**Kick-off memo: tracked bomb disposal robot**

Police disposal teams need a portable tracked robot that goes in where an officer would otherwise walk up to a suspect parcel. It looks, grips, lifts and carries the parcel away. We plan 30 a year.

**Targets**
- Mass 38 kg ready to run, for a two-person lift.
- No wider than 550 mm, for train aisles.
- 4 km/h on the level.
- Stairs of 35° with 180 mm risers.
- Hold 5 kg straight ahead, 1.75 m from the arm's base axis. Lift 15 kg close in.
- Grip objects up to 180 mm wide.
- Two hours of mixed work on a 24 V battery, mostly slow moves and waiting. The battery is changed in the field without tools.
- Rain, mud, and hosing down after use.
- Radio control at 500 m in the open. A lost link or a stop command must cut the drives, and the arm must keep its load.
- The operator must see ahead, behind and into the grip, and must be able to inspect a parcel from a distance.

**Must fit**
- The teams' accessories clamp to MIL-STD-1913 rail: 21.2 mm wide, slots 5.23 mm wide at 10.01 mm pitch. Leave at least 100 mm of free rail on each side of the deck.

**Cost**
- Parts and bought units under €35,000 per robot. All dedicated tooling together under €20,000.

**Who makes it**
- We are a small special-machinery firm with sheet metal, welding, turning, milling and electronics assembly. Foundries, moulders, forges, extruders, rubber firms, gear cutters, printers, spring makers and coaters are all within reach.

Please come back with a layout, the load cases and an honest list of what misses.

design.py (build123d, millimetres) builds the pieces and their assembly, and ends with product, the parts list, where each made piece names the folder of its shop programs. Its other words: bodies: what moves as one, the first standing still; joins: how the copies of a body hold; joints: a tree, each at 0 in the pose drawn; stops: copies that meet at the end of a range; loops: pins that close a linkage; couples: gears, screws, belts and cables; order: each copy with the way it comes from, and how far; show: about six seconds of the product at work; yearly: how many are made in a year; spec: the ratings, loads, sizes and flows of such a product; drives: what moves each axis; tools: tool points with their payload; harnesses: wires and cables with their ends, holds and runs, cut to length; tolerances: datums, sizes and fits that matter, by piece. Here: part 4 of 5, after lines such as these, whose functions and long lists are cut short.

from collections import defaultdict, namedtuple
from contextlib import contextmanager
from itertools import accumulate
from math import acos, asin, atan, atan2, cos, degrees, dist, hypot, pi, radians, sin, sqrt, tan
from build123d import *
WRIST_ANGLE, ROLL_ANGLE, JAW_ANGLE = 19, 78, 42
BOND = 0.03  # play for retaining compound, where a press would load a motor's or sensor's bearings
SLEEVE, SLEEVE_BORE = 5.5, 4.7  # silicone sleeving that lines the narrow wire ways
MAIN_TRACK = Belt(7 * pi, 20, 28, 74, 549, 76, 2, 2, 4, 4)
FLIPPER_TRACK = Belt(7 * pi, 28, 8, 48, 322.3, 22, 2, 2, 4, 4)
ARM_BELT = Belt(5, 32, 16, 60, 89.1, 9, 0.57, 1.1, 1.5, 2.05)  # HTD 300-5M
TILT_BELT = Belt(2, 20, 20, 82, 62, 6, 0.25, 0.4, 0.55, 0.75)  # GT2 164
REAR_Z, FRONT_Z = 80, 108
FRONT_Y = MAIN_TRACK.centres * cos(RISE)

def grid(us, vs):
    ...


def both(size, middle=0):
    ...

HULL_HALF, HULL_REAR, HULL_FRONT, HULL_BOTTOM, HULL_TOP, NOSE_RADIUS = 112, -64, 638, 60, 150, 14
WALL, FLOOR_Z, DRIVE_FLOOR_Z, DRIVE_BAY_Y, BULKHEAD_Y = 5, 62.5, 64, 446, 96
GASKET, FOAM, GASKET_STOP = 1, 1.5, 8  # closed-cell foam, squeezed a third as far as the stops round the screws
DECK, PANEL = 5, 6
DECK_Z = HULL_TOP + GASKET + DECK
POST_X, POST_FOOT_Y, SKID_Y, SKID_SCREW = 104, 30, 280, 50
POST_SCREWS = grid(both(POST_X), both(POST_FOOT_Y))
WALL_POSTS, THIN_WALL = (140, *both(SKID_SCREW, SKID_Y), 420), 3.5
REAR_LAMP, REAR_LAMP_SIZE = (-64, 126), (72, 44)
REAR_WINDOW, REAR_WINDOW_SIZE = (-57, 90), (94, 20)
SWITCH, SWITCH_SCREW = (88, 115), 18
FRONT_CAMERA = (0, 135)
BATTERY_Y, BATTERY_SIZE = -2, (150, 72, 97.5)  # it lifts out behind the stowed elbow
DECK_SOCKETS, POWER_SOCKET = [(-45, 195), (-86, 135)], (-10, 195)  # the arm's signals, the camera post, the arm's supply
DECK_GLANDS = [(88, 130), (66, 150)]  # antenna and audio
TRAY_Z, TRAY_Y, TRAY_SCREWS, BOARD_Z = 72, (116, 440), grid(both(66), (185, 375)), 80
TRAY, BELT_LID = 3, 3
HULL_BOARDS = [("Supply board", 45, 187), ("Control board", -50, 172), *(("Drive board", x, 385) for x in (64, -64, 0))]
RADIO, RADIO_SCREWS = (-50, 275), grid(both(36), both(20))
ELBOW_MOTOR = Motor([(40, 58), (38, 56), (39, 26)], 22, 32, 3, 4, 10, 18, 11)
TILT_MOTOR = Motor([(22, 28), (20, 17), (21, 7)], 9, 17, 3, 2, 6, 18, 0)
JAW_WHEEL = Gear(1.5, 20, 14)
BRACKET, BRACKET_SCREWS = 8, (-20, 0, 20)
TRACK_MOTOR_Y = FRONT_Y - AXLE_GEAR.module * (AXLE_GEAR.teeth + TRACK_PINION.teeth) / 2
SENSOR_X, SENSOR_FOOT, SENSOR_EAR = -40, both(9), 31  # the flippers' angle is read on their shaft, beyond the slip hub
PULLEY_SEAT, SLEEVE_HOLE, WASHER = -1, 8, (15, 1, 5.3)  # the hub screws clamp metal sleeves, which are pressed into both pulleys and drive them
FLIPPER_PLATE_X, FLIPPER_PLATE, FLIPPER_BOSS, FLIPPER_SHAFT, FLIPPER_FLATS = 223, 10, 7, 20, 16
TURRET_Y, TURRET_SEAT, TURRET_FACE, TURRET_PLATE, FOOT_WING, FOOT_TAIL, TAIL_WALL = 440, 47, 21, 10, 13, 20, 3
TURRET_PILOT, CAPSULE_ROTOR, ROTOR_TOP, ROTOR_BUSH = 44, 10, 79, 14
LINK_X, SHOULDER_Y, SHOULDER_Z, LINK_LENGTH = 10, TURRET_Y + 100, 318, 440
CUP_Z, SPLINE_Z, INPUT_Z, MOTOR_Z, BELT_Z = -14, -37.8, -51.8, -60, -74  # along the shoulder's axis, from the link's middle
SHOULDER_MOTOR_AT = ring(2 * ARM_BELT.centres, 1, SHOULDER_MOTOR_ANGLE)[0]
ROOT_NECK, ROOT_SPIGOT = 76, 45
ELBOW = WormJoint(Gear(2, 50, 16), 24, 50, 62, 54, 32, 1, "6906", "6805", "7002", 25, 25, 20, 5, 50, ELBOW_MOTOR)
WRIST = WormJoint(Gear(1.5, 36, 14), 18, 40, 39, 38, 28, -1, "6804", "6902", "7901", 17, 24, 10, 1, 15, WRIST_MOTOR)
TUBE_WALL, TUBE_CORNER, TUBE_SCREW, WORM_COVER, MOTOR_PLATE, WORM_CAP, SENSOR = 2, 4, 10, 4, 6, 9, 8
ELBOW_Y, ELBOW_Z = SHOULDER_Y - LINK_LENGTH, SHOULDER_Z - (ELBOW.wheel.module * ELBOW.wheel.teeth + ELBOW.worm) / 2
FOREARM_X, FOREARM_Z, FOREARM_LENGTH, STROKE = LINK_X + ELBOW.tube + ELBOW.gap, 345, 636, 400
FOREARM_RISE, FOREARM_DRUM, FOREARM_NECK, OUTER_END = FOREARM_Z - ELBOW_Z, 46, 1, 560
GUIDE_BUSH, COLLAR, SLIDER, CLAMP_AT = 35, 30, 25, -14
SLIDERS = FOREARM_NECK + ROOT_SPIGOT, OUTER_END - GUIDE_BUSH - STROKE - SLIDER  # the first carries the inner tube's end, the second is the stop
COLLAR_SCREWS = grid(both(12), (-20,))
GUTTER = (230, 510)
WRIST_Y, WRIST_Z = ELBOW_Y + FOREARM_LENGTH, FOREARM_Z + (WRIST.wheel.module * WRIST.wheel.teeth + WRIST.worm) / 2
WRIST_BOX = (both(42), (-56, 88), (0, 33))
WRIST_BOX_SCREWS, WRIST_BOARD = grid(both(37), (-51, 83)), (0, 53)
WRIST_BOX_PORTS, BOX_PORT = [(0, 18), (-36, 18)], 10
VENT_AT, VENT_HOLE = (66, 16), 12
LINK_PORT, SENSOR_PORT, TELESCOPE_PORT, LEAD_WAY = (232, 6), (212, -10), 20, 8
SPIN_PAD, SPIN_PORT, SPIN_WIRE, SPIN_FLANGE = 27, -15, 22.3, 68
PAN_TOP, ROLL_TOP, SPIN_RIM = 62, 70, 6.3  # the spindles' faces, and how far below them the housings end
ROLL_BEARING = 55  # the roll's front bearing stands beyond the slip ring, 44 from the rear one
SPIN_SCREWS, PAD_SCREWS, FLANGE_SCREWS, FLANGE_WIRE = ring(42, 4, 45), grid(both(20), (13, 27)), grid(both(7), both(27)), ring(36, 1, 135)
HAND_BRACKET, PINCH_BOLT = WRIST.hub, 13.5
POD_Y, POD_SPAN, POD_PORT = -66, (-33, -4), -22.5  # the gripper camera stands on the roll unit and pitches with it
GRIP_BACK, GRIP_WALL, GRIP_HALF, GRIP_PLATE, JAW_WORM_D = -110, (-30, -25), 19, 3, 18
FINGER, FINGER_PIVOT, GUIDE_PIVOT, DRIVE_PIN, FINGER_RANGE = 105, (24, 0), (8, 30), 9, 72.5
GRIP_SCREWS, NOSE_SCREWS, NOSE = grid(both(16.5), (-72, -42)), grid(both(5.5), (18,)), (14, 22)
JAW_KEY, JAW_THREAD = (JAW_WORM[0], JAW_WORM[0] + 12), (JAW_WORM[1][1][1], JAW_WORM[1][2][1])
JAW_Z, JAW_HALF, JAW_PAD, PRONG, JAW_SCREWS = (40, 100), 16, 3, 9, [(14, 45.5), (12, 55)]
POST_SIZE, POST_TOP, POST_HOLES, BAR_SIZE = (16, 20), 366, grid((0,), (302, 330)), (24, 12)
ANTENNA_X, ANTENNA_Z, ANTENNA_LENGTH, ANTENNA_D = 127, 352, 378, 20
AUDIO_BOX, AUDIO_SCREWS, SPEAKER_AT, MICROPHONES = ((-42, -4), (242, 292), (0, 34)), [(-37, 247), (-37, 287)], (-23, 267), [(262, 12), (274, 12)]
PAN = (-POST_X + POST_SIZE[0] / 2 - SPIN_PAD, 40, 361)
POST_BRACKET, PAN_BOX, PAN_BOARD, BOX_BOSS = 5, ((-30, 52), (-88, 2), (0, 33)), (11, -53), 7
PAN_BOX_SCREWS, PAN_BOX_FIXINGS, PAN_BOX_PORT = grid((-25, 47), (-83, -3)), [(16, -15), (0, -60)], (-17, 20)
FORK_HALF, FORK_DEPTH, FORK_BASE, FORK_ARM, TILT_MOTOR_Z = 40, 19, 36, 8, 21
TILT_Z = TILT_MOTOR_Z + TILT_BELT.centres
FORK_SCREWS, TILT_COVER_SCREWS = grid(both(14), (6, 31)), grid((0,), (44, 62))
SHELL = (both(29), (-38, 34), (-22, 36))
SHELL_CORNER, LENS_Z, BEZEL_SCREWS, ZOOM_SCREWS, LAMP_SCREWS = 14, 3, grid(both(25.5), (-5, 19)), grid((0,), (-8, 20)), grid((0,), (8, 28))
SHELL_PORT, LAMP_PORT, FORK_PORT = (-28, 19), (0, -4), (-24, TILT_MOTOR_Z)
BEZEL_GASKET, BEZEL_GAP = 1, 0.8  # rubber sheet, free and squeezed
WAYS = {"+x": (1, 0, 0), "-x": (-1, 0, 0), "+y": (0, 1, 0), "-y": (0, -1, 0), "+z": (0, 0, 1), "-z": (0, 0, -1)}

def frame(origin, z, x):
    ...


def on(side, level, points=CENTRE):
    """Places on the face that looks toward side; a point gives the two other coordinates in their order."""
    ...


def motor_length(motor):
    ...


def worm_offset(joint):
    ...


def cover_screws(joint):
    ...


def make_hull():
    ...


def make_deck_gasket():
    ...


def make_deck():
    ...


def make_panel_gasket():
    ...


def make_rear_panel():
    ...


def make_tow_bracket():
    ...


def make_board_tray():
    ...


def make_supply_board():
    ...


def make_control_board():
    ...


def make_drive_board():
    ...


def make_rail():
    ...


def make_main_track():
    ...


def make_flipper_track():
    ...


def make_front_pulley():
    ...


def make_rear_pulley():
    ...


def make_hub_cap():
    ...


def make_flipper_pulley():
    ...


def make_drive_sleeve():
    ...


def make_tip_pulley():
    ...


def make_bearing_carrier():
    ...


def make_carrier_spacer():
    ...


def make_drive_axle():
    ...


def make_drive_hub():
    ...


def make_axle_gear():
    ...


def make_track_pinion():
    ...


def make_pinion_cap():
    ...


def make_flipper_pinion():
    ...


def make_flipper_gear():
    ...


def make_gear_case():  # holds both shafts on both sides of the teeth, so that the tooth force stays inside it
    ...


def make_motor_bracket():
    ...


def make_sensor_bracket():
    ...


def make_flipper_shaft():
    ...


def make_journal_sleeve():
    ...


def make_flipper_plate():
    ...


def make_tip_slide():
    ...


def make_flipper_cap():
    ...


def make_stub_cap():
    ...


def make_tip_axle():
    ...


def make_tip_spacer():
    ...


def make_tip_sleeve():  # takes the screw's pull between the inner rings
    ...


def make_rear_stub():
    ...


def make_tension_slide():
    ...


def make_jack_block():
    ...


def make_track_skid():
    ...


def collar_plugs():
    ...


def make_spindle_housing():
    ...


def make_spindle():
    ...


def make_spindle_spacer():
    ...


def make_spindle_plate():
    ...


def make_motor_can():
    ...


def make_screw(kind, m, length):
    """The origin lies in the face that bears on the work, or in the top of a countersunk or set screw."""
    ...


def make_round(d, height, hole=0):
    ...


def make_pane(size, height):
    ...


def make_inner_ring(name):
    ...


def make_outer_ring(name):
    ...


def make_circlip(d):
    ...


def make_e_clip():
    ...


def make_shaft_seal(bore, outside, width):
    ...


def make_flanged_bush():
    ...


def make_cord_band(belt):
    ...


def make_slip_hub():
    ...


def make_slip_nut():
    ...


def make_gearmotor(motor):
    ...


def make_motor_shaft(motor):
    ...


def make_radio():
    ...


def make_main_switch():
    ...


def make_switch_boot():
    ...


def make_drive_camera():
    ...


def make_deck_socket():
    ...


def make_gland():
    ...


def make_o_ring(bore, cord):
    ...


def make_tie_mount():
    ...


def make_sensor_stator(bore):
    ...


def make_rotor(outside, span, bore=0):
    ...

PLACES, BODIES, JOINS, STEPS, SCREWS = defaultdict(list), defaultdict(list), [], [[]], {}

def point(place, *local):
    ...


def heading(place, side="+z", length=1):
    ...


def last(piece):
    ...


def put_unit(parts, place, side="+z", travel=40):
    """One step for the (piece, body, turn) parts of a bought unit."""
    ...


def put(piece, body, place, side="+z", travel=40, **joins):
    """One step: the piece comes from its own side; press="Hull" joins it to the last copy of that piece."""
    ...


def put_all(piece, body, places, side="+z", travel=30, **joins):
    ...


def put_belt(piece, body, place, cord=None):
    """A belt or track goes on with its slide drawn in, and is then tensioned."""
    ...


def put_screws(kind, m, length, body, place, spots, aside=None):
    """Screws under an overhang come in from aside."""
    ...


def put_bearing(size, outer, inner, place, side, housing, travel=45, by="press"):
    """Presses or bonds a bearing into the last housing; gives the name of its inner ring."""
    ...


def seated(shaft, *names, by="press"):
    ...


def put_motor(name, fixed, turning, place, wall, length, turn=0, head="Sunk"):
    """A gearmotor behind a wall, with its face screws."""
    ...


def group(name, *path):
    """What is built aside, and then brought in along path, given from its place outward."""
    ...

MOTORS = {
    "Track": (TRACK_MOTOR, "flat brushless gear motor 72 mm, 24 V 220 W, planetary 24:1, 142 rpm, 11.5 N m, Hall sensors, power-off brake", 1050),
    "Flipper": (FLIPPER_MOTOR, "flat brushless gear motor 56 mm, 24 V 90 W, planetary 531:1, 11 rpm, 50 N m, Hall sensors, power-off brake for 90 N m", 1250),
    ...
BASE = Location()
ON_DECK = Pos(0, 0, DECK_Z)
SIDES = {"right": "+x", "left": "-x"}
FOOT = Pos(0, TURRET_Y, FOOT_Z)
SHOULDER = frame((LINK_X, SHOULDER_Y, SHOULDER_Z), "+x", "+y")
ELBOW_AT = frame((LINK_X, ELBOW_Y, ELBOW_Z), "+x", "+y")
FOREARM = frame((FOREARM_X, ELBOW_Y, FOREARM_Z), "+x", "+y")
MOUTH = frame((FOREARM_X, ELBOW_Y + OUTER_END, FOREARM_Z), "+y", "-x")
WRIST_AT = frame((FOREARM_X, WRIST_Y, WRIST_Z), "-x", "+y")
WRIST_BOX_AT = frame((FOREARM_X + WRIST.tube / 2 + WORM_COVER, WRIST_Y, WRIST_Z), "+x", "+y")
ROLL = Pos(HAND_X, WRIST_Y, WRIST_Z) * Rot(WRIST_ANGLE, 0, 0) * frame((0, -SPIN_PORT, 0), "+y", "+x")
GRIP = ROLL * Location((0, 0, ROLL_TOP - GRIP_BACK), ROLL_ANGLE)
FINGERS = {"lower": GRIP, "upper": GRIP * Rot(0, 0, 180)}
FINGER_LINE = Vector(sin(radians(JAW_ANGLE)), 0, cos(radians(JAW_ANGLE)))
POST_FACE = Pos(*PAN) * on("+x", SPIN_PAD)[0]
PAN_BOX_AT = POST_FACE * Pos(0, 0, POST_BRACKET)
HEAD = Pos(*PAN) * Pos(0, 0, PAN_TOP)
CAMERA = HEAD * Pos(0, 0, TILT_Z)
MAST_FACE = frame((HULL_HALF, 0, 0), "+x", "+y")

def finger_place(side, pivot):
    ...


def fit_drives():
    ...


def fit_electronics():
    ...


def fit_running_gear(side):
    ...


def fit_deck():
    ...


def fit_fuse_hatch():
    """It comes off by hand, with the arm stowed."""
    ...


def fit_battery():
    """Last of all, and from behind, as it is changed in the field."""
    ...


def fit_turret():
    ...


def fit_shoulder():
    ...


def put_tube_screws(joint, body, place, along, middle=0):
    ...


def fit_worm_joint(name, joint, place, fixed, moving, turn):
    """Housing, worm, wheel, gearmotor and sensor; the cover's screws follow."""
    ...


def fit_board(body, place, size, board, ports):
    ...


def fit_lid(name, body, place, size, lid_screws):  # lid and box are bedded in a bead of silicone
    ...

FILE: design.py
def fit_spin_unit(name, can, place, fixed, moving, turn=0):
    housing, spindle, top, sleeve, sleeve_z = {"Pan": ("Spindle housing", "Spindle", PAN_TOP, "Short sleeve", PAN_TOP - 6),
                                               "Roll": ("Roll housing", "Roll spindle", ROLL_TOP, "Roll sleeve", ROLL_BEARING)}[name]
    output, back_seat = place * Rot(0, 0, turn), place * Pos(0, 0, 11)
    put(housing, fixed, place)
    put("Long sleeve", fixed, place * Pos(SPIN_WIRE, 0, 6), "-z", glue=housing)
    # While the spindle is pressed into this bearing, a tube in the housing's open bore backs its inner ring.
    first = put_bearing("6805", fixed, moving, place * Pos(0, 0, 27) if name == "Pan" else back_seat, "-z", housing)
    stator, rotor = put_unit([("Slip ring stator", fixed), ("Slip ring rotor", moving)], place * Pos(0, 0, 36))
    seated(housing, stator, by="glue")
    put("Flange ring", fixed, place * Pos(0, 0, top - SPIN_RIM - 0.35))
    if name == "Pan":
        for spot in collar_plugs():
            put_screws("Button", 3, 6, fixed, place, [spot])
        put(spindle, moving, output, travel=top)
        put("Spindle spacer", fixed, place * Pos(0, 0, 18), "-z")
        # The second bearing is pressed by both rings at once, with the housing held by its pad and the spindle's flange backed.
        second = put_bearing("6805", fixed, moving, back_seat, "-z", housing)
    else:  # the front bearing is pressed onto the spindle beforehand; its outer ring, which the flange covers, slides into the housing and is bonded
        with group("roll output", heading(place, "+z", top)):
            put(spindle, moving, output)
            second = put_bearing("6809", fixed, moving, place * Pos(0, 0, ROLL_BEARING), "-z", housing, top, by="glue")
    put(sleeve, moving, output * Pos(*FLANGE_WIRE[0], sleeve_z), glue=spindle)
    seated(spindle, first, second)
    seated(spindle, rotor, by="glue")
    put("Circlip 25", moving, place * Pos(0, 0, 9.75), "-z", snap=spindle)
    with group(f"{name.lower()} drive", heading(place, "-z", 30)):
        put("Spindle plate", fixed, place)
        put_motor(name, fixed, moving, place, 6, 10, turn)
    seated(spindle, last(f"{name} motor shaft"), by="glue")
    put_screws("Cap", 3, 12, fixed, place, on("-z", 0, SPIN_SCREWS))
    put(can, fixed, place, "-z", 125)
    put("Port sleeve", fixed, place * on("+x", SPIN_PAD - 4.5, [(0, SPIN_PORT)])[0], travel=10, glue=can)
    put_screws("Button", 3, 6, fixed, place, on("+y", 26, [(0, 3)]))


def fit_gripper():
    put("Gripper body", "gripper", GRIP)
    phase = (270 - JAW_ANGLE) * JAW_WHEEL.teeth - 90
    put_motor("Jaw", "gripper", "jaw worm", GRIP * Pos(0, 0, GRIP_WALL[0]), 5, 10, phase)
    put("Jaw worm", "jaw worm", GRIP * Rot(0, 0, phase), glue="Jaw motor shaft")
    put_unit([("Thrust cage", "gripper"), ("Thrust race", "jaw worm")], GRIP * Pos(0, 0, JAW_THREAD[1]))
    for side, place in FINGERS.items():
        plate = place * frame((0, -GRIP_HALF, 0), "-y", "+x")
        put("Gripper plate", "gripper", plate)
        if side == "lower":
            put("Nose block", "gripper", GRIP)
        put_screws("Button", 3, 8, "gripper", plate, on("+z", GRIP_PLATE, GRIP_SCREWS))
        put_screws("Button", 4, 10, "gripper", plate, on("+z", GRIP_PLATE, NOSE_SCREWS))
    for side, place in FINGERS.items():
        finger, guide = finger_place(side, FINGER_PIVOT), finger_place(side, GUIDE_PIVOT)
        jaw = place * frame(FINGER_LINE * FINGER, "-y", "+x")
        with group(f"{side} finger", heading(place, "+x", 40)):
            put("Finger link", f"{side} finger", finger)
            put("Jaw wheel", f"{side} finger", finger * Rot(180 * (side == "upper"), 0, 0) * Rot(0, 0, 90 / JAW_WHEEL.teeth), "-x")
            put("Dowel 4x35", f"{side} finger", finger * Pos(DRIVE_PIN, 0, -17.5), press="Finger link")
        put("Dowel 6x45", f"{side} finger", finger * Pos(0, 0, -22.5), travel=50, press="Finger link")
        seated("Jaw wheel", last("Dowel 4x35"), last("Dowel 6x45"))
        driven = last("Finger link")
        put("Finger link", f"{side} guide", guide, "+x")
        put("Dowel 6x45", f"{side} guide", guide * Pos(0, 0, -22.5), travel=50, press="Finger link")
        with group(f"{side} jaw", heading(finger, "+x", 50)):
            put("Jaw carrier", f"{side} jaw", jaw)
            put("Jaw", f"{side} jaw", jaw, "+y")
            put_screws("Sunk", 4, 20, f"{side} jaw", jaw, on("+z", JAW_HALF, JAW_SCREWS))
            put("Jaw pad", f"{side} jaw", jaw * on("+x", 0)[0], "-z", glue="Jaw")
        put("Dowel 6x35", f"{side} guide", guide * Pos(FINGER, 0, -17.5), press="Finger link")
        put("Dowel 6x35", f"{side} finger", finger * Pos(FINGER, 0, -17.5))
        seated("Dowel 6x35", driven)


def fit_arm():
    with group("lower link", (0, -60, 0)):
        fit_worm_joint("Elbow", ELBOW, ELBOW_AT, "lower link", "forearm", 0)
        put_screws("Cap", 3, 10, "lower link", ELBOW_AT, on("-z", -ELBOW.tube / 2 - WORM_COVER, cover_screws(ELBOW)))
        put("Lower tube", "lower link", ELBOW_AT * Pos(ELBOW.half, worm_offset(ELBOW)), "+x", 200)
        for name, port in (("Link grommet", LINK_PORT), ("Sensor grommet", SENSOR_PORT)):
            put(name, "lower link", PLACES["Lower tube"][0] * on("-z", -ELBOW.tube / 2, [port])[0], travel=8)
        put_tube_screws(ELBOW, "lower link", ELBOW_AT, ELBOW.half + TUBE_SCREW, worm_offset(ELBOW))
    put_tube_screws(ELBOW, "lower link", SHOULDER, -ROOT_NECK - TUBE_SCREW)
    with group("forearm", (80, 0, 0)):
        put("Inner tube", "telescope", FOREARM)
        put("Sealing strip", "telescope", FOREARM * on("-y", WRIST.tube / 2 - TUBE_WALL)[0], "+x", OUTER_END, glue="Inner tube")
        put("Tube plug", "telescope", FOREARM * on("+x", SLIDERS[0] + 1)[0], "-z", glue="Inner tube")
        for along in SLIDERS:
            slider = frame(point(FOREARM, along, 0, 0), "+y", "+x")
            put("Slider", "telescope", slider, travel=OUTER_END)
            put("Dowel 6x45", "telescope", slider * on("+x", -22.5, [(0, SLIDER / 2)])[0], travel=50, press="Inner tube")
        put("Outer tube", "forearm", FOREARM, "-x", OUTER_END)
        put("Guide bush", "forearm", MOUTH, travel=90)
        put("Telescope collar", "forearm", MOUTH, travel=90)
        for side, x in (("+x", ELBOW.tube / 2 + 4.1), ("-x", -ELBOW.tube / 2 - 4.1)):
            put_screws("Button", 4, 8, "forearm", MOUTH, on(side, x, COLLAR_SCREWS))
        put("Clamp screw", "clamp", MOUTH * on("+y", WRIST.tube / 2 + 16, [(0, CLAMP_AT)])[0])
        put("Forearm root", "forearm", FOREARM * Pos(0, -FOREARM_RISE), "-x", 60)
        put_tube_screws(ELBOW, "forearm", FOREARM, FOREARM_NECK + TUBE_SCREW)
        put("Cable gutter", "forearm", FOREARM * Pos(0, -42, ELBOW.tube / 2), glue="Outer tube")
    put("Circlip 25", "forearm", FOREARM * Pos(0, -FOREARM_RISE, ELBOW.tube / 2 + 0.05), snap="Elbow shaft")
    with group("wrist", (0, 180, 0)):
        fit_worm_joint("Wrist", WRIST, WRIST_AT, "telescope", "hand", 90 - WRIST_ANGLE)
        put("Wrist box", "telescope", WRIST_BOX_AT)
        put("Vent", "telescope", WRIST_BOX_AT * on("-x", WRIST_BOX[0][0], [VENT_AT])[0], glue="Wrist box")
        put_screws("Cap", 3, 12, "telescope", WRIST_BOX_AT, on("+z", 2.5, cover_screws(WRIST)))
    put_tube_screws(WRIST, "telescope", WRIST_AT, -WRIST.half - TUBE_SCREW, worm_offset(WRIST))
    bracket = ROLL * on("+x", SPIN_PAD, [(0, SPIN_PORT)])[0]
    with group("hand", (-40, 0, 0)):
        fit_spin_unit("Roll", "Roll can", ROLL, "hand", "gripper", ROLL_ANGLE)
        put("Camera pod", "hand", ROLL, "-y", glue="Roll can")
        put_screws("Button", 3, 10, "hand", ROLL, on("-y", -29, [(0, 3)]))
        collar = ROLL * Pos(0, POD_Y, POD_SPAN[1] - 2.5)
        with group("gripper camera", heading(ROLL, "+z", 30)):
            put("Camera collar", "hand", collar, glue="Camera pod")
            put("Drive camera", "hand", collar * Pos(0, 0, 2), "-z", 10, glue="Camera collar")
        put("Hand bracket", "hand", bracket, clamp="Wrist shaft")
        put_screws("Cap", 5, 12, "hand", ROLL, on("+x", SPIN_PAD + 5, PAD_SCREWS))
    put_screws("Cap", 5, 30, "hand", bracket, on("+x", 13, [(-PINCH_BOLT, HAND_BRACKET / 2)]))
    with group("gripper", heading(GRIP, "+z", 30)):
        fit_gripper()
    for side, spots in (("-y", FLANGE_SCREWS[::2]), ("+y", FLANGE_SCREWS[1::2])):
        put_screws("Cap", 4, 12, "gripper", GRIP, on("+z", GRIP_BACK + 6, spots), side)


def fit_camera_head():
    right, left = HEAD * frame((FORK_HALF, 0, 0), "+x", "+y"), HEAD * frame((-FORK_HALF, 0, 0), "-x", "-y")
    belt = right * Location((0, TILT_MOTOR_Z, FORK_ARM + 5.5), 90)
    put("Fork base", "fork", HEAD)
    put_screws("Cap", 4, 12, "fork", HEAD, on("+z", 6, FLANGE_SCREWS))
    with group("tilt drive", (70, 0, 0)):
        put("Drive arm", "fork", right)
        driven = put_bearing("686", "fork", "camera", right * Pos(0, TILT_Z), "-z", "Drive arm", by="glue")
        put_motor("Tilt", "fork", "tilt pinion", right * Location((0, TILT_MOTOR_Z), 90), FORK_ARM - 2, 10, head="Button")
    put_screws("Sunk", 3, 16, "fork", right, on("+z", FORK_ARM, FORK_SCREWS))
    with group("camera", (-40, 0, 0)):
        put("Camera shell", "camera", CAMERA)
        put("Drive trunnion", "camera", CAMERA * on("+x", SHELL[0][1])[0], glue="Camera shell")
        put("Idle trunnion", "camera", CAMERA * on("-x", SHELL[0][0])[0], glue="Camera shell")
        put("Shell grommet", "camera", CAMERA * on("+x", SHELL[0][1], [SHELL_PORT])[0], travel=12)
        put("Short sleeve", "camera", CAMERA * Pos(*LAMP_PORT, SHELL[2][1] - 6), glue="Camera shell")
        put("Zoom camera", "camera", CAMERA, "+y", 70)
        put_screws("Sunk", 3, 8, "camera", CAMERA, on("-z", SHELL[2][0], ZOOM_SCREWS))
        put("Twin lamp", "camera", CAMERA * Pos(0, 0, SHELL[2][1]))
        put_screws("Cap", 3, 16, "camera", CAMERA, on("+z", SHELL[2][1] + 12, LAMP_SCREWS))
        bezel = CAMERA * Pos(0, SHELL[1][1] + BEZEL_GAP)
        put("Bezel gasket", "camera", CAMERA * on("-y", SHELL[1][1] + BEZEL_GASKET)[0], "-z")
        put("Camera bezel", "camera", bezel, "+y")
        put("Camera window", "camera", bezel * on("+y", 1.8, [(0, LENS_Z)])[0], glue="Camera bezel")
        put_screws("Cap", 3, 10, "camera", bezel, on("+y", 4, BEZEL_SCREWS))
    seated("Drive trunnion", driven, by="glue")
    with group("idle arm", (-30, 0, 0)):
        put("Idle arm", "fork", left)
        seated("Idle trunnion", put_bearing("686", "fork", "camera", left * Pos(0, TILT_Z), "-z", "Idle arm", by="glue"), by="glue")
    put_screws("Sunk", 3, 16, "fork", left, on("+z", FORK_ARM, FORK_SCREWS))
    put("Tilt motor pulley", "tilt pinion", belt, glue="Tilt motor shaft")
    put("Tilt pulley", "camera", belt * Pos(TILT_BELT.centres, 0), glue="Drive trunnion")
    put_belt("Tilt belt", "fork", belt)
    put("Tilt cover", "fork", right * Pos(0, 0, FORK_ARM))
    put_screws("Sunk", 3, 20, "fork", right, on("+z", FORK_ARM + 13, TILT_COVER_SCREWS))


def fit_posts():
    left, right = on("+z", DECK_Z, grid(both(POST_X), (0,)))
    with group("camera post", (0, 0, 250)):
        fit_spin_unit("Pan", "Motor can", Pos(*PAN), "base", "fork")
        put_screws("Button", 3, 6, "base", Pos(*PAN), on("-y", -26, [(0, 3)]))
        fit_camera_head()
        put("Post bracket", "base", POST_FACE)
        put_screws("Sunk", 5, 12, "base", POST_FACE, on("+z", POST_BRACKET, PAD_SCREWS))
        put("Frame post", "base", left * Rot(0, 0, 180), "+y")
        put_screws("Sunk", 5, 12, "base", BASE, on("+x", PAN_BOX_AT.position.X, POST_HOLES))
        put("Post box", "base", PAN_BOX_AT)
        put_screws("Button", 3, 6, "base", PAN_BOX_AT, on("+z", 2.5, PAN_BOX_FIXINGS))
        fit_board("base", PAN_BOX_AT, PAN_BOX, PAN_BOARD, [PAN_BOX_PORT])
    audio = MAST_FACE * Pos(0, 0, 4)
    with group("antenna post", (0, 0, 250)):
        put("Audio box", "base", audio)
        put("Loudspeaker", "base", audio * on("-z", AUDIO_BOX[2][1] - 2.5, [SPEAKER_AT])[0], glue="Audio box")
        put_all("Microphone", "base", [audio * spot for spot in on("+x", AUDIO_BOX[0][0] + 2.5, MICROPHONES)], travel=10, glue="Audio box")
        put("Antenna bracket", "base", MAST_FACE, "-z")
        put_screws("Tapping", 2.9, 13, "base", MAST_FACE, on("-z", 0, AUDIO_SCREWS))
        put("Frame post", "base", right, "-x")
        put_screws("Sunk", 5, 12, "base", MAST_FACE, on("+z", 4, POST_HOLES))
        put("Antenna", "base", Pos(ANTENNA_X, 0, ANTENNA_Z))
        put("Antenna nut", "base", Location((ANTENNA_X, 0, ANTENNA_Z - 14), 30), "-z", 20)
        put_screws("Cap", 4, 12, "base", BASE, on("+x", ANTENNA_X + 6 + 12, [(0, ANTENNA_Z - 4)]))
    for side, spots in (("-x", POST_SCREWS[:2]), ("+x", POST_SCREWS[2:])):
        put_screws("Cap", 4, 20, "base", ON_DECK, on("+z", 8, spots), side)
    put("Cross bar", "base", Pos(0, 0, POST_TOP), "-y")
    put_screws("Sunk", 6, 25, "base", BASE, on("+z", POST_TOP + BAR_SIZE[1], grid(both(POST_X), (0,))))


# ======== Wiring
# Rails: VBAT, 25.2 V from the pack, whose protection allows 40 A (60 A for seconds), to the supply board. Behind the relays K1 and K2, in series, it parts into
#   VRIGHT and VLEFT (9.5 A, peak 22 A; 20 A fuses) and VFLIPPER (4 A; 10 A fuse): a drive board each, with three half bridges for the motor,
#     inputs for its Hall sensors and the flippers' ring encoder, and a brake output behind a 1 A fuse;
#   VARM (11 A; 15 A fuse): power socket, turret motor, slip ring, shoulder and elbow motors (own CAN controllers, encoders and brakes);
#   VHAND (5 A; 7.5 A fuse): the wrist board, by the same socket and slip ring.
# +24V (3 A fuse, main switch) feeds both relay coils, the camera post's board (1 A fuse), and the converters for +12V, 2 A (radio, cameras, lamp) and +5V, 1 A.
# The wrist board drives wrist, roll and jaw motors and their brakes, and reads their encoders, the wrist sensor and the gripper camera.
# The post's board drives pan and tilt motors, zoom camera and lamp. These two boards end the CAN bus, with 120 ohm each.
# The control board takes radio, cameras, tilt sensor, loudspeaker and microphones.
# Start: the radio's link signal closes K1, the drives charge through a fusible resistor across K2, and the controller reads their voltage and closes K2.
# Stop: the main switch, the console's stop or a lost link drops both relays, and the brakes close. Either relay carries 80 A, and breaks it at 30 V DC.
# Grommets and wire ports are filled with silicone once their wires are in, and the tubes' spigots are bedded in it
HARNESSES = []
CUTS = {  # free lengths from each end or hold to the next
    "Battery lead": [125], "Switch lead": [44, 75, 110], "Board link": [75], "Radio lead": [80],
    "Right drive supply": [150], "Right drive bus": [125], "Right motor lead": [60], "Right sensor lead": [120],
    "Left drive supply": [135, 85], "Left drive bus": [120, 70], "Left motor lead": [60], "Left sensor lead": [150],
    "Flipper drive supply": [175], "Flipper drive bus": [140], "Flipper motor lead": [60, 150], "Flipper sensor lead": [65, 210], "Flipper angle lead": [175],
    "Front camera lead": [100, 190, 100, 105], "Rear panel lead": [90, 75, 80, 85],
    "Power socket lead": [125], "Arm socket lead": [120], "Post socket lead": [115],
    "Antenna cable": [275, 190, 95], "Audio lead": [125, 205, 155, 25, 27, 35], "Post cable": [160, 265, 100, 60, 31, 28],
    "Pan motor lead": [130], "Pan ring lead": [65, 80, 70], "Camera head": [25, 19, 70, 125, 80, 36, 45],
    "Arm feed": [115, 32, 110, 108, 95], "Arm bus": [100, 145, 100],
    "Arm trunk": [130, 62, 300, 125, 125, 455, 135, 140, 140, 100, 590, 75, 40, 50, 140, 135], "Elbow sensor lead": [75, 125, 105],
    "Wrist motor lead": [105, 85], "Wrist sensor lead": [50], "Roll motor lead": [170], "Roll ring lead": [175],
    "Gripper camera lead": [228], "Jaw motor lead": [75]}
FINE, SIGNAL, BUS_NETS = "AWG28 silicone", "AWG26 silicone", "CANH CANL GND VIDEO GND"
XT_PINS, SOCKET_PINS = ((2, 1), (2, 1)), {"VARM": (1, 3), "VHAND": (4, 2)}  # M12 L-coded, IEC 61076-2-111
COLOURS = "red black yellow green white grey orange blue brown violet".split()


def plug(board, ref, copy=1):
    return {"board": f"{board} board-{copy}", "ref": ref, "keyed": "by label and lead length"}


def lead(copy, at, out, by="lead", **more):
    return {"on": copy, "by": by, "at": list(at), "out": list(WAYS[out] if isinstance(out, str) else out), **more}


def breakout(at, along):
    return {"at": list(at), "along": list(WAYS[along] if isinstance(along, str) else along)}


def tie(copy, at, side, along, d=5.4):
    """Bonds a mount to a face, and gives the hold of a bundle that is tied to it."""
    place = frame(at, side, along)
    put("Tie mount", next(body for body, names in BODIES.items() if copy in names), place, travel=6)
    JOINS.append([last("Tie mount"), copy, "glue"])
    return {"tie": last("Tie mount"), **breakout(point(place, 0, 0, 4.2 + d / 2), along)}


def wires(nets, first, second, power=SIGNAL, amps=0.3, signal=SIGNAL, pins=(1, 1)):
    """A wire for each net, pin by pin from pins on; the first two carry the power."""
    return [[net, f"{first}.{pins[0] + k}", f"{second}.{pins[1] + k}", f"{power if k < 2 else signal} {COLOURS[k]}", amps if k < 2 else 0.05]
            for k, net in enumerate(nets.split())]


def motor_wires(k, first, second, amps, brake=True):
    nets = f"M{k}A M{k}B +5V GND CLOCK DATA{k}" + f" VBRAKE BRAKE{k}" * brake
    return wires(nets, first, second, "AWG24 silicone" if amps > 1.5 else SIGNAL, amps, FINE)


def pair(rail, first, second, size, amps, pins=((1, 2), (1, 2))):
    """A rail and its return; pins gives the two at each end."""
    return [[net, f"{first}.{a}", f"{second}.{b}", f"AWG{size} silicone {colour}", amps] for net, colour, a, b in zip((rail, "GND"), COLOURS, *pins)]


def cable(kind, d, nets, first, second, pins=(1, 1)):
    return {"kind": kind, "d": d, "from": first, "to": second,
            "cores": [[net, str(pins[0] + k), str(pins[1] + k), COLOURS[k + 2], 0.05] for k, net in enumerate(nets.split())]}


def can_cable(first, second, pins=(1, 1)):
    return cable("2x0.14 screened twisted pair with drain wire, 120 ohm robot cable", 2.8, "CANH CANL GND", first, second, pins)


def video_cable(first, second, net="VIDEO", pins=(4, 4)):
    return cable("coax 75 ohm, fine-stranded robot cable", 1.9, f"{net} GND", first, second, pins)


def braided(*via):
    return {"via": list(via), "cover": "braid"}


def harness(name, after, ends, runs, conductors=(), holds=None, **more):
    lengths, runs = iter(CUTS.get(name, ())), [run if isinstance(run, dict) else {"via": run} for run in runs]
    for run in runs:
        run["via"] = [item for stop in run["via"][:-1] for item in ([stop, next(lengths, 0)] if isinstance(stop, str) else [stop])] + run["via"][-1:]
    HARNESSES.append({"name": name, "after": after, "ends": ends, "holds": holds or {}, "runs": runs, "wires": list(conductors), **more})

def wire_hull():
    inner, back = HULL_HALF - WALL, HULL_REAR - GASKET
    switch, rear = ({name: tie("Hull-1", (x, y, z), "-x" if x > 0 else "+x", "+y", d) for name, y in (("a", 0), ("b", 70))}
                    for x, z, d in ((inner, 118, 4), (-inner, 120, 3)))
    front = [tie("Hull-1", (THIN_WALL - HULL_HALF, y, 138), "+x", "+y", 2.4) for y in (SKID_Y, 375)]
    ear = [tie("Sensor bracket-1", (x, FRONT_Y, FRONT_Z + SENSOR_EAR), side, "+y", d) for x, side, d in ((SENSOR_X + BRACKET, "+x", 6), (SENSOR_X, "-x", 4))]
    lid = [tie("Radio-1", (RADIO[0] + x, RADIO[1] + y, TRAY_Z + TRAY + 24), "+z", (-0.6, 0.8, 0), d) for x, y, d in ((8, 2, 6.4), (22, 17, 2.4))]
    after = last("Tie mount")
    harness("Battery lead", after, {"board": {"board": "Supply board-1", "ref": "J1"},
                                    "pack": lead("Battery-1", (42, BATTERY_Y + BATTERY_SIZE[1] / 2, 144), "+y", "XT90", row=[1, 0, 0], after="Battery-1")},
            [["pack", [46, 85, 138], "board"]], pair("VBAT", "pack", "board", 10, 40, XT_PINS))
    harness("Switch lead", after, {"board": plug("Supply", "J2"),
                                   "switch": lead("Main switch-1", (SWITCH[0], back - PANEL + 20, SWITCH[1]), "+y", "spade 6.3", row=[0, 0, 1], pitch=10)},
            [["switch", "a", [94, 30, 118], "b", [84, 98, 118], [48, 112, 118], "board"]], wires("SWITCH +24V", "board", "switch", "AWG20 silicone", 2), switch)
    harness("Board link", after, {"supply": plug("Supply", "J10"), "control": plug("Control", "J1")}, [["supply", [-12, 198, 118], "control"]],
            wires("+12V +5V GND CANH CANL RUN LINK VSENSE BUS_SENSE VPOST", "supply", "control", "AWG24 silicone", 1.3, "AWG24 silicone"))
    harness("Radio lead", after, {"board": plug("Control", "J2"), "radio": lead("Radio-1", (RADIO[0] - 15, RADIO[1] - 20, TRAY_Z + TRAY + 24), "+z", "JST PH 8", row=[1, 0, 0])},
            [["board", [-57, 234, 122], "radio"]], wires("+12V GND TX RX VIDEO TALK LISTEN LINK", "board", "radio", amps=0.7))
    for k, (name, motor, copy, amps) in enumerate((("Right", "Track", 1, 9.5), ("Left", "Track", 2, 9.5), ("Flipper", "Flipper", 1, 4)), 1):
        middle, place, ((_, head), (wide, length), (narrow, _)) = HULL_BOARDS[k + 1][1], PLACES[f"{motor} gearmotor"][copy - 1], MOTORS[motor][0].body
        ties = [{"tie": hold} if name == "Left" else {} for hold in lid]
        harness(f"{name} drive supply", after, {"supply": plug("Supply", f"J{2 * k + 1}"), "drive": plug("Drive", "J1", k)},
                [["supply", *(ties[0] or [[36 + middle / 2, 285, 132]]), "drive"]], pair(f"V{name.upper()}>VDRIVE", "supply", "drive", 14, amps, XT_PINS), ties[0])
        harness(f"{name} drive bus", after, {"supply": plug("Supply", f"J{2 * k + 2}"), "drive": plug("Drive", "J4", k)},
                [{"via": ["supply", *(ties[1] or [[44 + middle / 2, 292, 102]]), "drive"], "cover": "twisted"}], wires("CANH CANL", "supply", "drive", amps=0.05), ties[1])
        leads = [lead(f"{motor} gearmotor-{copy}", point(Pos(0, -d / sqrt(8), d / sqrt(8)) * place, 0, 0, -z), (0, -1, 1))
                 for d, z in ((wide, head + length / 2), (narrow, head + length + 6))]
        ties = [{"tie": hold} if name == "Flipper" else {} for hold in ear]
        over = [["tie", [x, TRACK_MOTOR_Y, 143]] * (name == "Flipper") for x in (0, -54)]
        harness(f"{name} motor lead", after, {"drive": plug("Drive", "J2", k), "motor": leads[0]}, [["motor", *over[0], "drive"]],
                [[net, f"drive.{n}", f"motor.{n}", f"AWG16 silicone {COLOURS[n + 1]}", amps] for n, net in enumerate("UWV", 1)], ties[0])
        harness(f"{name} sensor lead", after, {"drive": plug("Drive", "J3", k), "motor": leads[1]}, [braided("motor", *over[1], [middle - 30, 400, 124], "drive")],
                wires("+5V GND HALL_U HALL_V HALL_W VBRAKE BRAKE", "drive", "motor"), ties[1])
    harness("Flipper angle lead", after, {"drive": plug("Drive", "J5", 3),
                                          "sensor": lead("Flipper sensor stator-1", point(PLACES["Flipper sensor stator"][0], -14, -14, SENSOR), "+x")},
            [["sensor", [-8, 515, 84], [-8, TRACK_MOTOR_Y, 78], [-12, 445, 90], [-22, 415, 102], "drive"]], wires("+5V GND ANGLE", "drive", "sensor", amps=0.05))
    harness("Front camera lead", after, {"board": plug("Control", "J3"), "camera": lead("Drive camera-1", (-10, HULL_FRONT - WALL - 18, FRONT_CAMERA[1]), "-x")},
            [["camera", [-44, 604, 144], "ear", [-58, TRACK_MOTOR_Y, 142], [-85, 420, 140], "a", [-95, 330, 138], "b", [-88, 236, 130], "board"]],
            wires("+12V GND VIDEO_FRONT", "board", "camera"), {"ear": ear[1] | {"at": point(Pos(*ear[1]["at"]), 0.8, 0, 3.4)}, "a": front[1], "b": front[0]})
    harness("Rear panel lead", after, {"board": plug("Control", "J4"), "camera": lead("Drive camera-2", (REAR_WINDOW[0] - 10, back + 18, REAR_WINDOW[1]), "-x"),
                                       "lamp": lead("Rear lamp-1", (REAR_LAMP[0], back - 3, REAR_LAMP[1]), "+y", "solder", row=[1, 0, 0], pitch=3)},
            [["board", [-82, 100, 120], "b", [-94, 30, 120], "a", "camera"], ["a", "lamp"]],
            wires("+12V GND VIDEO_REAR", "board", "camera") + wires("+12V LAMP", "board", "lamp", pins=(4, 1)), rear)
    harness("Power socket lead", after, {"board": plug("Supply", "J9"), "socket": lead("Power socket-1", (*POWER_SOCKET, DECK_Z - 9), "-z")},
            [["socket", [-12, 222, 124], [14, 244, 132], "board"]],
            pair("VARM", "board", "socket", 16, 11, ((4, 2), SOCKET_PINS["VARM"])) + pair("VHAND", "board", "socket", 16, 5, ((3, 1), SOCKET_PINS["VHAND"])))
    for k, name in enumerate(("Arm", "Post")):
        harness(f"{name} socket lead", after, {"board": plug("Control", f"J{k + 6}"), "socket": lead(f"Deck socket-{k + 1}", (*DECK_SOCKETS[k], DECK_Z - 9), "-z")},
                [["socket", "board"]], pair("VPOST", "board", "socket", 24, 0.6, ((6, 7), (6, 7))) * k,
                cables=[can_cable("board", "socket"), video_cable("board", "socket", f"VIDEO_{name.upper()}")])


def wire_spin_unit(name, copy, place, channel, amps, reach):
    """The leads of the pan or roll unit's motor and slip ring, through the can's port to a joint board; the pan's ring also feeds the camera."""
    board, sockets = f"Joint board-{copy}", [{**plug("Joint", f"J{n}", copy), "fitted_in_place": True} for n in (channel + 1, channel + 2, 6)]
    low, high = ([point(place, x, 1, SPIN_PORT + z) for x in (SPIN_PAD + 3, SPIN_PAD + reach)] for z in (-2, 2))
    harness(f"{name} motor lead", board, {"motor": lead(f"{name} gearmotor-1", point(place, 13, 0, -62), heading(place * Rot(0, 30, 0))), "board": sockets[0]},
            [["motor", point(place, 20, 0, -27), *low, "board"]], motor_wires(channel, "board", "motor", amps[0], name == "Roll"))
    ends = {"ring": lead(f"Slip ring stator-{copy}", point(place, SPIN_WIRE, 0, 36), heading(place, "-z")), "board": sockets[1]}
    way, conductors = ["ring", point(place, SPIN_WIRE, 0, 6), point(place, 20.5, 0, -6)], motor_wires(channel + 1, "board", "ring", amps[1], name == "Roll")
    if name == "Pan":
        harness("Pan ring lead", board, ends | {"camera": sockets[2]}, [[*way, "port", [-68, 50, 320], "board"], ["port", [-68, 64, 334], "camera"]],
                conductors + wires("+12V GND VIDEO ZOOM LAMP", "camera", "ring", FINE, 0.6, FINE, (1, 7)), {"port": breakout(high[1], "+x")})
    else:
        harness("Roll ring lead", board, ends, [[*way, *high, "board"]], conductors)


def wire_posts():
    glands = [{"by": f"Cable gland-{k}", **breakout((x, y, DECK_Z + 7), "+z")} for k, (x, y) in enumerate(DECK_GLANDS, 1)]
    face, box = POST_SIZE[1] / 2, point(MAST_FACE, AUDIO_BOX[0][1] - 8, 254, 18)
    post = tie("Frame post-2", (POST_X, face, 235), "+y", "+z", 5)
    harness("Antenna cable", last("Tie mount"), {"radio": lead("Radio-1", (RADIO[0] + 31, RADIO[1], TRAY_Z + TRAY + 15), "+x", "SMA", after="@deck"),
                                                 "antenna": lead("Antenna-1", (ANTENNA_X, 0, ANTENNA_Z - 18), "-z", "SMA", fitted_in_place=True)},
            [["radio", [60, 272, 96], [94, 230, 112], [92, 150, 112], "gland", [94, 95, 208], [103, 48, 196], "post", [114, 17, 268], "antenna"]],
            holds={"gland": glands[0], "post": post}, cables=[{"kind": "coax RG58", "d": 5, "from": "radio", "to": "antenna", "amps": 0.1}])
    post = tie("Frame post-2", (HULL_HALF, 14, 168), "+x", "+y", 5)
    harness("Audio lead", last("Tie mount"),
            {"board": {**plug("Control", "J5"), "fitted_in_place": True, "after": "@deck"}, "box": {"by": "strip", **breakout(box, "+y")},
             "speaker": lead("Loudspeaker-1", point(PLACES["Loudspeaker"][0], 0, 0, 5), "-x"),
             **{f"mic{k}": lead(f"Microphone-{k}", point(place, 0, 0, 3), "+y") for k, place in enumerate(PLACES["Microphone"], 1)}},
            [["board", [25, 152, 122], "gland", [90, 145, 205], [110, 70, 175], "post", [124, -16, 195], [130, 24, 232], "box"],
             ["box", "speaker"], ["box", "mic1"], ["box", "mic2"]],
            [wire for k, name in enumerate(("speaker", "mic1", "mic2")) for wire in wires(f"{name.upper()} GND", "box", name, amps=0.05, pins=(2 * k + 1, 1))],
            {"gland": glands[1], "post": post}, cables=[cable("6x0.14 PUR cable", 5, "SPEAKER GND MIC1 GND MIC2 GND", "board", "box")])
    holds = {"foot": tie("Frame post-1", (-HULL_HALF, -14, 168), "-x", "+y"), "post": tie("Frame post-1", (-POST_X, -face, 280), "-y", "+z"),
             "grommet": {"by": "Grommet-1", **breakout(point(PLACES["Grommet"][0]), "+y")}}
    harness("Post cable", last("Tie mount"), {"deck": lead("Deck socket-2", (*DECK_SOCKETS[1], DECK_Z + 16), "+z", "M12 8", exit=[-0.6, -0.8, 0]),
                                              "cores": {"by": "strip", **breakout(point(PAN_BOX_AT, -10, -34, 26), "-z")},
                                              **{end: {**plug("Joint", ref), "fitted_in_place": True} for end, ref in (("board", "J1"), ("bus", "J7"))}},
            [braided("deck", [-120, 70, 192], "foot", [-160, -50, 170], [-200, -30, 185], [-155, -22, 232], "post", [-90, -18, 332], "grommet"),
             ["grommet", "board"], ["grommet", "cores"], ["cores", "bus"]],
            pair("+24V", "deck", "board", 22, 0.6, ((6, 7), (1, 2))) + wires(BUS_NETS, "cores", "bus", amps=0.05), holds,
            cables=[can_cable("deck", "cores"), video_cable("deck", "cores")])
    wire_spin_unit("Pan", 1, Pos(*PAN), 1, (0.2, 0.1), 9)
    holds = {"base": breakout(point(HEAD, -20, 4, 12), "-y"), "back": tie("Fork base-1", point(HEAD, 12, -FORK_DEPTH, TILT_MOTOR_Z), "-y", "+x", 3),
             "rear": tie("Camera shell-1", point(CAMERA, 14, SHELL[1][0], LENS_Z), "-y", "+z", 3.3), "shell": breakout(point(CAMERA, 20, *SHELL_PORT), "+x")}
    holds = {name: hold | {"after": hold["tie"]} if "tie" in hold else hold for name, hold in holds.items()}
    harness("Camera head", "Fork base-1", {"ring": lead("Slip ring rotor-1", point(PLACES["Spindle"][0], *FLANGE_WIRE[0], 54), "+z"),
                                           "motor": lead("Tilt gearmotor-1", point(HEAD, FORK_HALF - motor_length(TILT_MOTOR), 0, TILT_MOTOR_Z + 5), "-x", "solder", row=[0, 1, 0], pitch=1.5),
                                           "camera": lead("Zoom camera-1", point(CAMERA, -5, -18, LENS_Z), "-y", "solder", row=[1, 0, 0], pitch=2),
                                           "lamp": lead("Twin lamp-1", point(CAMERA, *LAMP_PORT, SHELL[2][1]), "-z", "solder", row=[1, 0, 0], pitch=2.5)},
            [["ring", "base", "motor"], braided("base", point(HEAD, FORK_PORT[0], -FORK_DEPTH, FORK_PORT[1]), "back"),
             braided("back", point(HEAD, 42, -45, 40), "rear", point(CAMERA, 30, -42, 30), point(CAMERA, 40, -30, 22), "shell"), ["shell", "camera"], ["shell", point(CAMERA, 4, -18, 27), "lamp"]],
            motor_wires(2, "ring", "motor", 0.1, False) + wires("+12V GND VIDEO ZOOM", "ring", "camera", FINE, 0.3, FINE, (7, 1))
            + [["+12V", "ring.7", "lamp.1", f"{FINE} red", 0.35], ["LAMP", "ring.11", "lamp.2", f"{FINE} white", 0.35]], holds)


def wire_turret():
    """Supply and signals run apart, from their own sockets by the turret motor to the slip ring."""
    power, signals = (tie("Deck-1", (x, TURRET_Y - 150, DECK_Z), "+z", "+y", d) for x, d in ((42, 7), (-42, 4.6)))
    motor = {side: lead("Turret gearmotor-1", point(FOOT, x, -ARM_BELT.centres, FOOT_TAIL + 14), side) for side, x in (("+x", 22), ("-x", -22))}
    ring_leads = [lead("Turret slip ring stator-1", point(FOOT * Rot(0, 0, turn), 0, -21, -6.1), "-y") for turn in (30, 0, -30)]
    harness("Arm feed", last("Tie mount"), {"deck": lead("Power socket-1", (*POWER_SOCKET, DECK_Z + 16), "+z", "M12 power 4", exit=[0, 1, 0]),
                                            "motor": motor["+x"], "ring": ring_leads[0], "hand": ring_leads[1]},
            [braided("deck", "tie"), ["tie", "fork", point(FOOT, 24, -70, -6.2), "ring"], ["fork", point(FOOT, 14, -70, -6.2), "hand"],
             braided("tie", point(FOOT, 52, -110, 22), "motor")],
            pair("VARM", "deck", "motor", 16, 11, (SOCKET_PINS["VARM"], (1, 2))) + pair("VARM", "motor", "ring", 16, 9.2)
            + pair("VHAND", "deck", "hand", 18, 5, (SOCKET_PINS["VHAND"], (1, 2))), {"tie": power, "fork": breakout(point(FOOT, 38, -120, -5), "+y")})
    harness("Arm bus", last("Tie mount"), {"deck": lead("Deck socket-1", (*DECK_SOCKETS[0], DECK_Z + 16), "+z", "M12 8", exit=[0, 1, 0]),
                                           "motor": motor["-x"], "ring": ring_leads[2]},
            [braided("deck", "tie"), ["tie", point(FOOT, -18, -100, -6.2), "ring"], braided("tie", point(FOOT, -54, -110, 22), "motor")], holds={"tie": signals},
            cables=[can_cable("deck", "motor"), can_cable("motor", "ring"), video_cable("deck", "ring")])


def wire_arm():
    left, under = LINK_X - ELBOW.tube / 2, FOREARM_Z - ELBOW.tube / 2
    holds = {**{name: tie("Shoulder cover-1", point(SHOULDER, x, -42, MOTOR_Z - 24), "-x", "+y", 8) for name, x in (("lobe", -70), ("cover", -10))},
             "link": tie("Lower tube-1", (left, SHOULDER_Y - 100, SHOULDER_Z + 14), "-x", "+y", 8),
             **{name: tie("Lower tube-1", (left, ELBOW_Y + y, SHOULDER_Z + 16), "-x", "+y", 6) for name, y in (("side", 220), ("elbow", 100))},
             **{name: tie("Outer tube-1", (FOREARM_X, ELBOW_Y + y, under), "-z", "+y", 6) for name, y in (("root", 110), ("belly", 240), ("waist", 375), ("mouth", GUTTER[1]))},
             "gutter": tie("Cable gutter-1", point(PLACES["Cable gutter"][0], GUTTER[1] - 10, 2, 10), "+z", "-y", 6),
             "grommet": {"by": "Grommet-2", **breakout(point(PLACES["Grommet"][1]), "-y")}}
    sensor = [tie("Lower tube-1", (left, ELBOW_Y + y, SHOULDER_Z - 12), "-x", "+y", 3) for y in (100, 220)]
    ports = [[point(PLACES[name][0], 0, 0, z) for z in (6, -8)] for name in ("Link grommet", "Sensor grommet")]
    elbow = [lead("Elbow gearmotor-1", point(PLACES["Elbow gearmotor"][0], x, 0, -motor_length(ELBOW_MOTOR)), "+y") for x in (-6, 10)]
    sockets = {ref: {**plug("Joint", ref, 2), "fitted_in_place": True} for ref in ("J1", "J2", "J6", "J7")}
    harness("Arm trunk", last("Tie mount"),
            {"ring": lead("Turret slip ring rotor-1", point(FOOT, 0, 0, ROTOR_TOP), "+z", "splice", along=[0, 0, 1], row=[1, 0, 0], pitch=1), "motor": elbow[0],
             "cores": {"by": "strip", "body": "telescope", **breakout(point(WRIST_BOX_AT, -18, 24, 25), "+z")}, "board": sockets["J1"], "bus": sockets["J7"],
             "shoulder": lead("Shoulder gearmotor-1", point(SHOULDER * Pos(*SHOULDER_MOTOR_AT), -19.5, 0, MOTOR_Z + 85), "-y", "M12 power 5", fitted_in_place=True)},
            [braided("ring", point(FOOT, -20, -6, 104), point(FOOT, -66, -8, 108), "lobe", "cover",
                     point(SHOULDER, 45, 0, -94), point(SHOULDER, 0, 66, -88), point(SHOULDER, -62, 38, -50),
                     "link", "side", "elbow", [-58, 135, 305], [-52, ELBOW_Y + 4, ELBOW_Z + 3], [-20, ELBOW_Y, ELBOW_Z], [90, ELBOW_Y, ELBOW_Z], [116, 125, 266],
                     [90, 170, 298], "root", "belly", "waist", "mouth", [85, 642, 312], "gutter", [100, 415, 311], [100, 382, 346], [100, 415, WRIST_Z], "grommet"),
             ["grommet", [114, 712, 410], "board"], ["grommet", "cores"], ["cores", "bus"],
             ["ring", point(FOOT, 0, -25, 98), point(FOOT, 14, -70, 96), "shoulder"], ["link", *ports[0], "motor"]],
            pair("VARM", "ring", "shoulder", 16, 4.2) + pair("VARM", "ring", "motor", 16, 5) + pair("VHAND>+24V", "ring", "board", 18, 5, ((3, 4), (1, 2)))
            + wires(BUS_NETS, "cores", "bus", amps=0.05), holds,
            cables=[can_cable("ring", "shoulder", (5, 3)), can_cable("ring", "motor", (5, 3)), can_cable("motor", "cores", (3, 1)), video_cable("ring", "cores", pins=(8, 4))])
    harness("Elbow sensor lead", last("Tie mount"),
            {"sensor": lead("Elbow sensor stator-1", point(PLACES["Elbow sensor stator"][0], 18.4, -18.4, 4), (0, 1, 1), "M5 3", fitted_in_place=True), "motor": elbow[1]},
            [["sensor", "a", "b", *ports[1], "motor"]], holds=dict(zip("ab", sensor)), cables=[cable("3x0.14 PUR cable", 3, "+5V GND ANGLE", "sensor", "motor")])
    after, motor = "Joint board-2", PLACES["Wrist gearmotor"][0]
    harness("Wrist motor lead", after, {"motor": lead("Wrist gearmotor-1", point(motor, -10.6, 10.6, -50), (0.3, 1, -0.3)), "board": sockets["J2"]},
            [["motor", point(motor, -13.5, 14, -18), point(motor, -LEAD_WAY, 15.6, 3), point(motor, -LEAD_WAY, 24, 14), "grommet", [112, 712, 375], "board"]],
            motor_wires(1, "board", "motor", 2.3), {"grommet": {"by": "Grommet-3", **breakout(point(PLACES["Grommet"][2]), "+y")}})
    harness("Wrist sensor lead", after, {"sensor": lead("Wrist sensor stator-1", point(PLACES["Wrist sensor stator"][0], 12, 12, SENSOR), "+x"), "board": plug("Joint", "J5", 2)},
            [["sensor", "board"]], wires("+5V GND ANGLE", "board", "sensor", FINE, 0.05, FINE))
    wire_spin_unit("Roll", 2, ROLL, 2, (0.8, 1.4), 70)
    harness("Gripper camera lead", after, {"camera": lead("Drive camera-3", point(ROLL, 0, POD_Y + 10, POD_PORT), heading(ROLL, "+y")), "board": sockets["J6"]},
            [["camera", point(ROLL, 0, -24, POD_PORT), point(ROLL, 14, -14, SPIN_PORT), *(point(ROLL, SPIN_PAD + x, -3, SPIN_PORT) for x in (3, 70)), [116, 756, 415], "board"]],
            wires("+12V GND VIDEO", "board", "camera", FINE, 0.2, FINE))
    corner = GRIP * Rot(0, 0, 135)
    harness("Jaw motor lead", "@hand", {"ring": lead("Slip ring rotor-2", point(PLACES["Roll spindle"][0], *FLANGE_WIRE[0], 54), heading(ROLL)),
                                        "motor": lead("Jaw gearmotor-1", point(corner, 15.6, 0, GRIP_BACK + 30), heading(corner, "-z"), "JST PHD 2x4",
                                                      row=heading(corner, "+y"), fitted_in_place=True)},
            [["ring", "motor"]], motor_wires(3, "ring", "motor", 1.4))


fit_drives()
fit_electronics()
wire_hull()
for track_side in SIDES:
    fit_running_gear(track_side)
fit_deck()
fit_posts()
wire_posts()
fit_lid("Post lid", "base", PAN_BOX_AT, PAN_BOX, PAN_BOX_SCREWS)
fit_turret()
wire_turret()
fit_shoulder()
fit_arm()
fit_board("telescope", WRIST_BOX_AT, WRIST_BOX, WRIST_BOARD, WRIST_BOX_PORTS)
wire_arm()
fit_lid("Wrist lid", "telescope", WRIST_BOX_AT, WRIST_BOX, WRIST_BOX_SCREWS)
fit_fuse_hatch()
fit_battery()


def copies(name, piece):
    return [place * piece for place in PLACES[name]]


if __name__ == "__main__":
    assembly = Compound(children=[
        *copies("Hull", make_hull()),  # Hull
        *copies("Bearing carrier", make_bearing_carrier()),  # Bearing carrier
        *copies("Shaft seal", make_shaft_seal(35, 45, 7)),  # Shaft seal
        *copies("Bearing 6906 outer", make_outer_ring("6906")),  # Bearing 6906 outer
        *copies("Bearing 6906 inner", make_inner_ring("6906")),  # Bearing 6906 inner
        *copies("Carrier spacer", make_carrier_spacer()),  # Carrier spacer
        *copies("Drive axle", make_drive_axle()),  # Drive axle
        *copies("Axle ring", make_o_ring(20, 1.2)),  # Axle ring
        *copies("Carrier ring", make_o_ring(56, 1.5)),  # Carrier ring
        *copies("Sunk screw M4x12", make_screw("Sunk", 4, 12)),  # Sunk screw M4x12
        *copies("Axle gear", make_axle_gear()),  # Axle gear
        *copies("E-clip 24", make_e_clip()),  # E-clip 24
        *copies("Circlip 25", make_circlip(25)),  # Circlip 25
        *copies("Flanged bush", make_flanged_bush()),  # Flanged bush
        *copies("Slip hub", make_slip_hub()),  # Slip hub
        *copies("Flipper gear", make_flipper_gear()),  # Flipper gear
        *copies("Slip hub nut", make_slip_nut()),  # Slip hub nut
        *copies("Sensor bracket", make_sensor_bracket()),  # Sensor bracket
        *copies("Flipper sensor stator", make_sensor_stator(FLIPPER_SHAFT)),  # Flipper sensor stator
        *copies("Flipper sensor rotor", make_rotor(30, (1, SENSOR), FLIPPER_SHAFT + BOND)),  # Flipper sensor rotor
        *copies("Button screw M3x12", make_screw("Button", 3, 12)),  # Button screw M3x12
        *copies("Flipper shaft", make_flipper_shaft()),  # Flipper shaft
        *copies("Journal sleeve", make_journal_sleeve()),  # Journal sleeve
        *copies("Motor bracket", make_motor_bracket()),  # Motor bracket
        *copies("Flipper gearmotor", make_gearmotor(MOTORS["Flipper"][0])),  # Flipper gearmotor
        *copies("Flipper motor shaft", make_motor_shaft(MOTORS["Flipper"][0])),  # Flipper motor shaft
        *copies("Sunk screw M4x16", make_screw("Sunk", 4, 16)),  # Sunk screw M4x16
        *copies("Flipper pinion", make_flipper_pinion()),  # Flipper pinion
        *copies("Gear case", make_gear_case()),  # Gear case
        *copies("Bearing 6904 outer", make_outer_ring("6904")),  # Bearing 6904 outer
        *copies("Bearing 6904 inner", make_inner_ring("6904")),  # Bearing 6904 inner
        *copies("Bearing 6905 outer", make_outer_ring("6905")),  # Bearing 6905 outer
        *copies("Bearing 6905 inner", make_inner_ring("6905")),  # Bearing 6905 inner
        *copies("Track gearmotor", make_gearmotor(MOTORS["Track"][0])),  # Track gearmotor
        *copies("Track motor shaft", make_motor_shaft(MOTORS["Track"][0])),  # Track motor shaft
        *copies("Track pinion", make_track_pinion()),  # Track pinion
        *copies("Pinion cap", make_pinion_cap()),  # Pinion cap
        *copies("Board tray", make_board_tray()),  # Board tray
        *copies("Standoff", make_round(4.2, 8, 3)),  # Standoff
        *copies("Button screw M4x8", make_screw("Button", 4, 8)),  # Button screw M4x8
        *copies("Supply board", make_supply_board()),  # Supply board
        *copies("Button screw M3x6", make_screw("Button", 3, 6)),  # Button screw M3x6
        *copies("Control board", make_control_board()),  # Control board
        *copies("Drive board", make_drive_board()),  # Drive board
        *copies("Radio", make_radio()),  # Radio
        *copies("Drive camera", make_drive_camera()),  # Drive camera
        *copies("Panel gasket", make_panel_gasket()),  # Panel gasket
        *copies("Rear panel", make_rear_panel()),  # Rear panel
        *copies("Rear lamp", make_pane(REAR_LAMP_SIZE, 4)),  # Rear lamp
        *copies("Rear window", make_pane(REAR_WINDOW_SIZE, 2)),  # Rear window
        *copies("Main switch", make_main_switch()),  # Main switch
        *copies("Switch boot", make_switch_boot()),  # Switch boot
        *copies("Button screw M3x8", make_screw("Button", 3, 8)),  # Button screw M3x8
        *copies("Tow bracket", make_tow_bracket()),  # Tow bracket
        *copies("Cap screw M5x12", make_screw("Cap", 5, 12)),  # Cap screw M5x12
        *copies("Tie mount", make_tie_mount()),  # Tie mount
        *copies("Track skid", make_track_skid()),  # Track skid
        *copies("Button screw M5x16", make_screw("Button", 5, 16)),  # Button screw M5x16
        *copies("Tension slide", make_tension_slide()),  # Tension slide
        *copies("Rear stub", make_rear_stub()),  # Rear stub
        *copies("Sunk screw M6x16", make_screw("Sunk", 6, 16)),  # Sunk screw M6x16
        *copies("Jack block", make_jack_block()),  # Jack block
        *copies("Set screw M4x20", make_screw("Set", 4, 20)),  # Set screw M4x20
        *copies("Rear pulley", make_rear_pulley()),  # Rear pulley
        *copies("Bearing 6902 outer", make_outer_ring("6902")),  # Bearing 6902 outer
        *copies("Bearing 6902 inner", make_inner_ring("6902")),  # Bearing 6902 inner
        *copies("Stub cap", make_stub_cap()),  # Stub cap
        *copies("Hub cap", make_hub_cap()),  # Hub cap
        *copies("Drive hub", make_drive_hub()),  # Drive hub
        *copies("Front pulley", make_front_pulley()),  # Front pulley
        *copies("Drive sleeve", make_drive_sleeve()),  # Drive sleeve
        *copies("Washer 5x15", make_round(*WASHER)),  # Washer 5x15
        *copies("Flipper pulley", make_flipper_pulley()),  # Flipper pulley
        *copies("Cap screw M5x60", make_screw("Cap", 5, 60)),  # Cap screw M5x60
        *copies("Main track", make_main_track()),  # Main track
        *copies("Main cord band", make_cord_band(MAIN_TRACK)),  # Main cord band
        *copies("Tip pulley", make_tip_pulley()),  # Tip pulley
        *copies("Bearing 6800 outer", make_outer_ring("6800")),  # Bearing 6800 outer
        *copies("Bearing 6800 inner", make_inner_ring("6800")),  # Bearing 6800 inner
        *copies("Tip sleeve", make_tip_sleeve()),  # Tip sleeve
        *copies("Tip axle", make_tip_axle()),  # Tip axle
        *copies("Tip spacer", make_tip_spacer()),  # Tip spacer
        *copies("Tip slide", make_tip_slide()),  # Tip slide
        *copies("Flipper plate", make_flipper_plate()),  # Flipper plate
        *copies("Cap screw M3x12", make_screw("Cap", 3, 12)),  # Cap screw M3x12
        *copies("Flipper cap", make_flipper_cap()),  # Flipper cap
        *copies("Flipper track", make_flipper_track()),  # Flipper track
        *copies("Flipper cord band", make_cord_band(FLIPPER_TRACK)),  # Flipper cord band
        *copies("Deck gasket", make_deck_gasket()),  # Deck gasket
        *copies("Deck", make_deck()),  # Deck
        *copies("Deck socket", make_deck_socket()),  # Deck socket
        *copies("Power socket", make_deck_socket()),  # Power socket
        *copies("Cable gland", make_gland()),  # Cable gland
        *copies("Rail", make_rail()),  # Rail
        *copies("Cap screw M4x10", make_screw("Cap", 4, 10)),  # Cap screw M4x10
        *copies("Spindle housing", make_spindle_housing()),  # Spindle housing
        *copies("Long sleeve", make_round(SLEEVE, 30, SLEEVE_BORE)),  # Long sleeve
        *copies("Bearing 6805 outer", make_outer_ring("6805")),  # Bearing 6805 outer
        *copies("Bearing 6805 inner", make_inner_ring("6805")),  # Bearing 6805 inner
        *copies("Spindle spacer", make_spindle_spacer()),  # Spindle spacer
        *copies("Slip ring stator", make_round(55 - BOND, 18, 41.4)),  # Slip ring stator
        *copies("Slip ring rotor", make_rotor(41, (0.5, 18), 30 + BOND)),  # Slip ring rotor
        *copies("Flange ring", make_o_ring(62, 1.5)),  # Flange ring
        *copies("Spindle", make_spindle()),  # Spindle
        *copies("Short sleeve", make_round(SLEEVE, 6, SLEEVE_BORE)),  # Short sleeve
        *copies("Spindle plate", make_spindle_plate()),  # Spindle plate
        *copies("Pan gearmotor", make_gearmotor(MOTORS["Pan"][0])),  # Pan gearmotor
        *copies("Pan motor shaft", make_motor_shaft(MOTORS["Pan"][0])),  # Pan motor shaft
        *copies("Sunk screw M3x10", make_screw("Sunk", 3, 10)),  # Sunk screw M3x10
        *copies("Motor can", make_motor_can()),  # Motor can
        *copies("Port sleeve", make_round(16, 5, 13)),  # Port sleeve
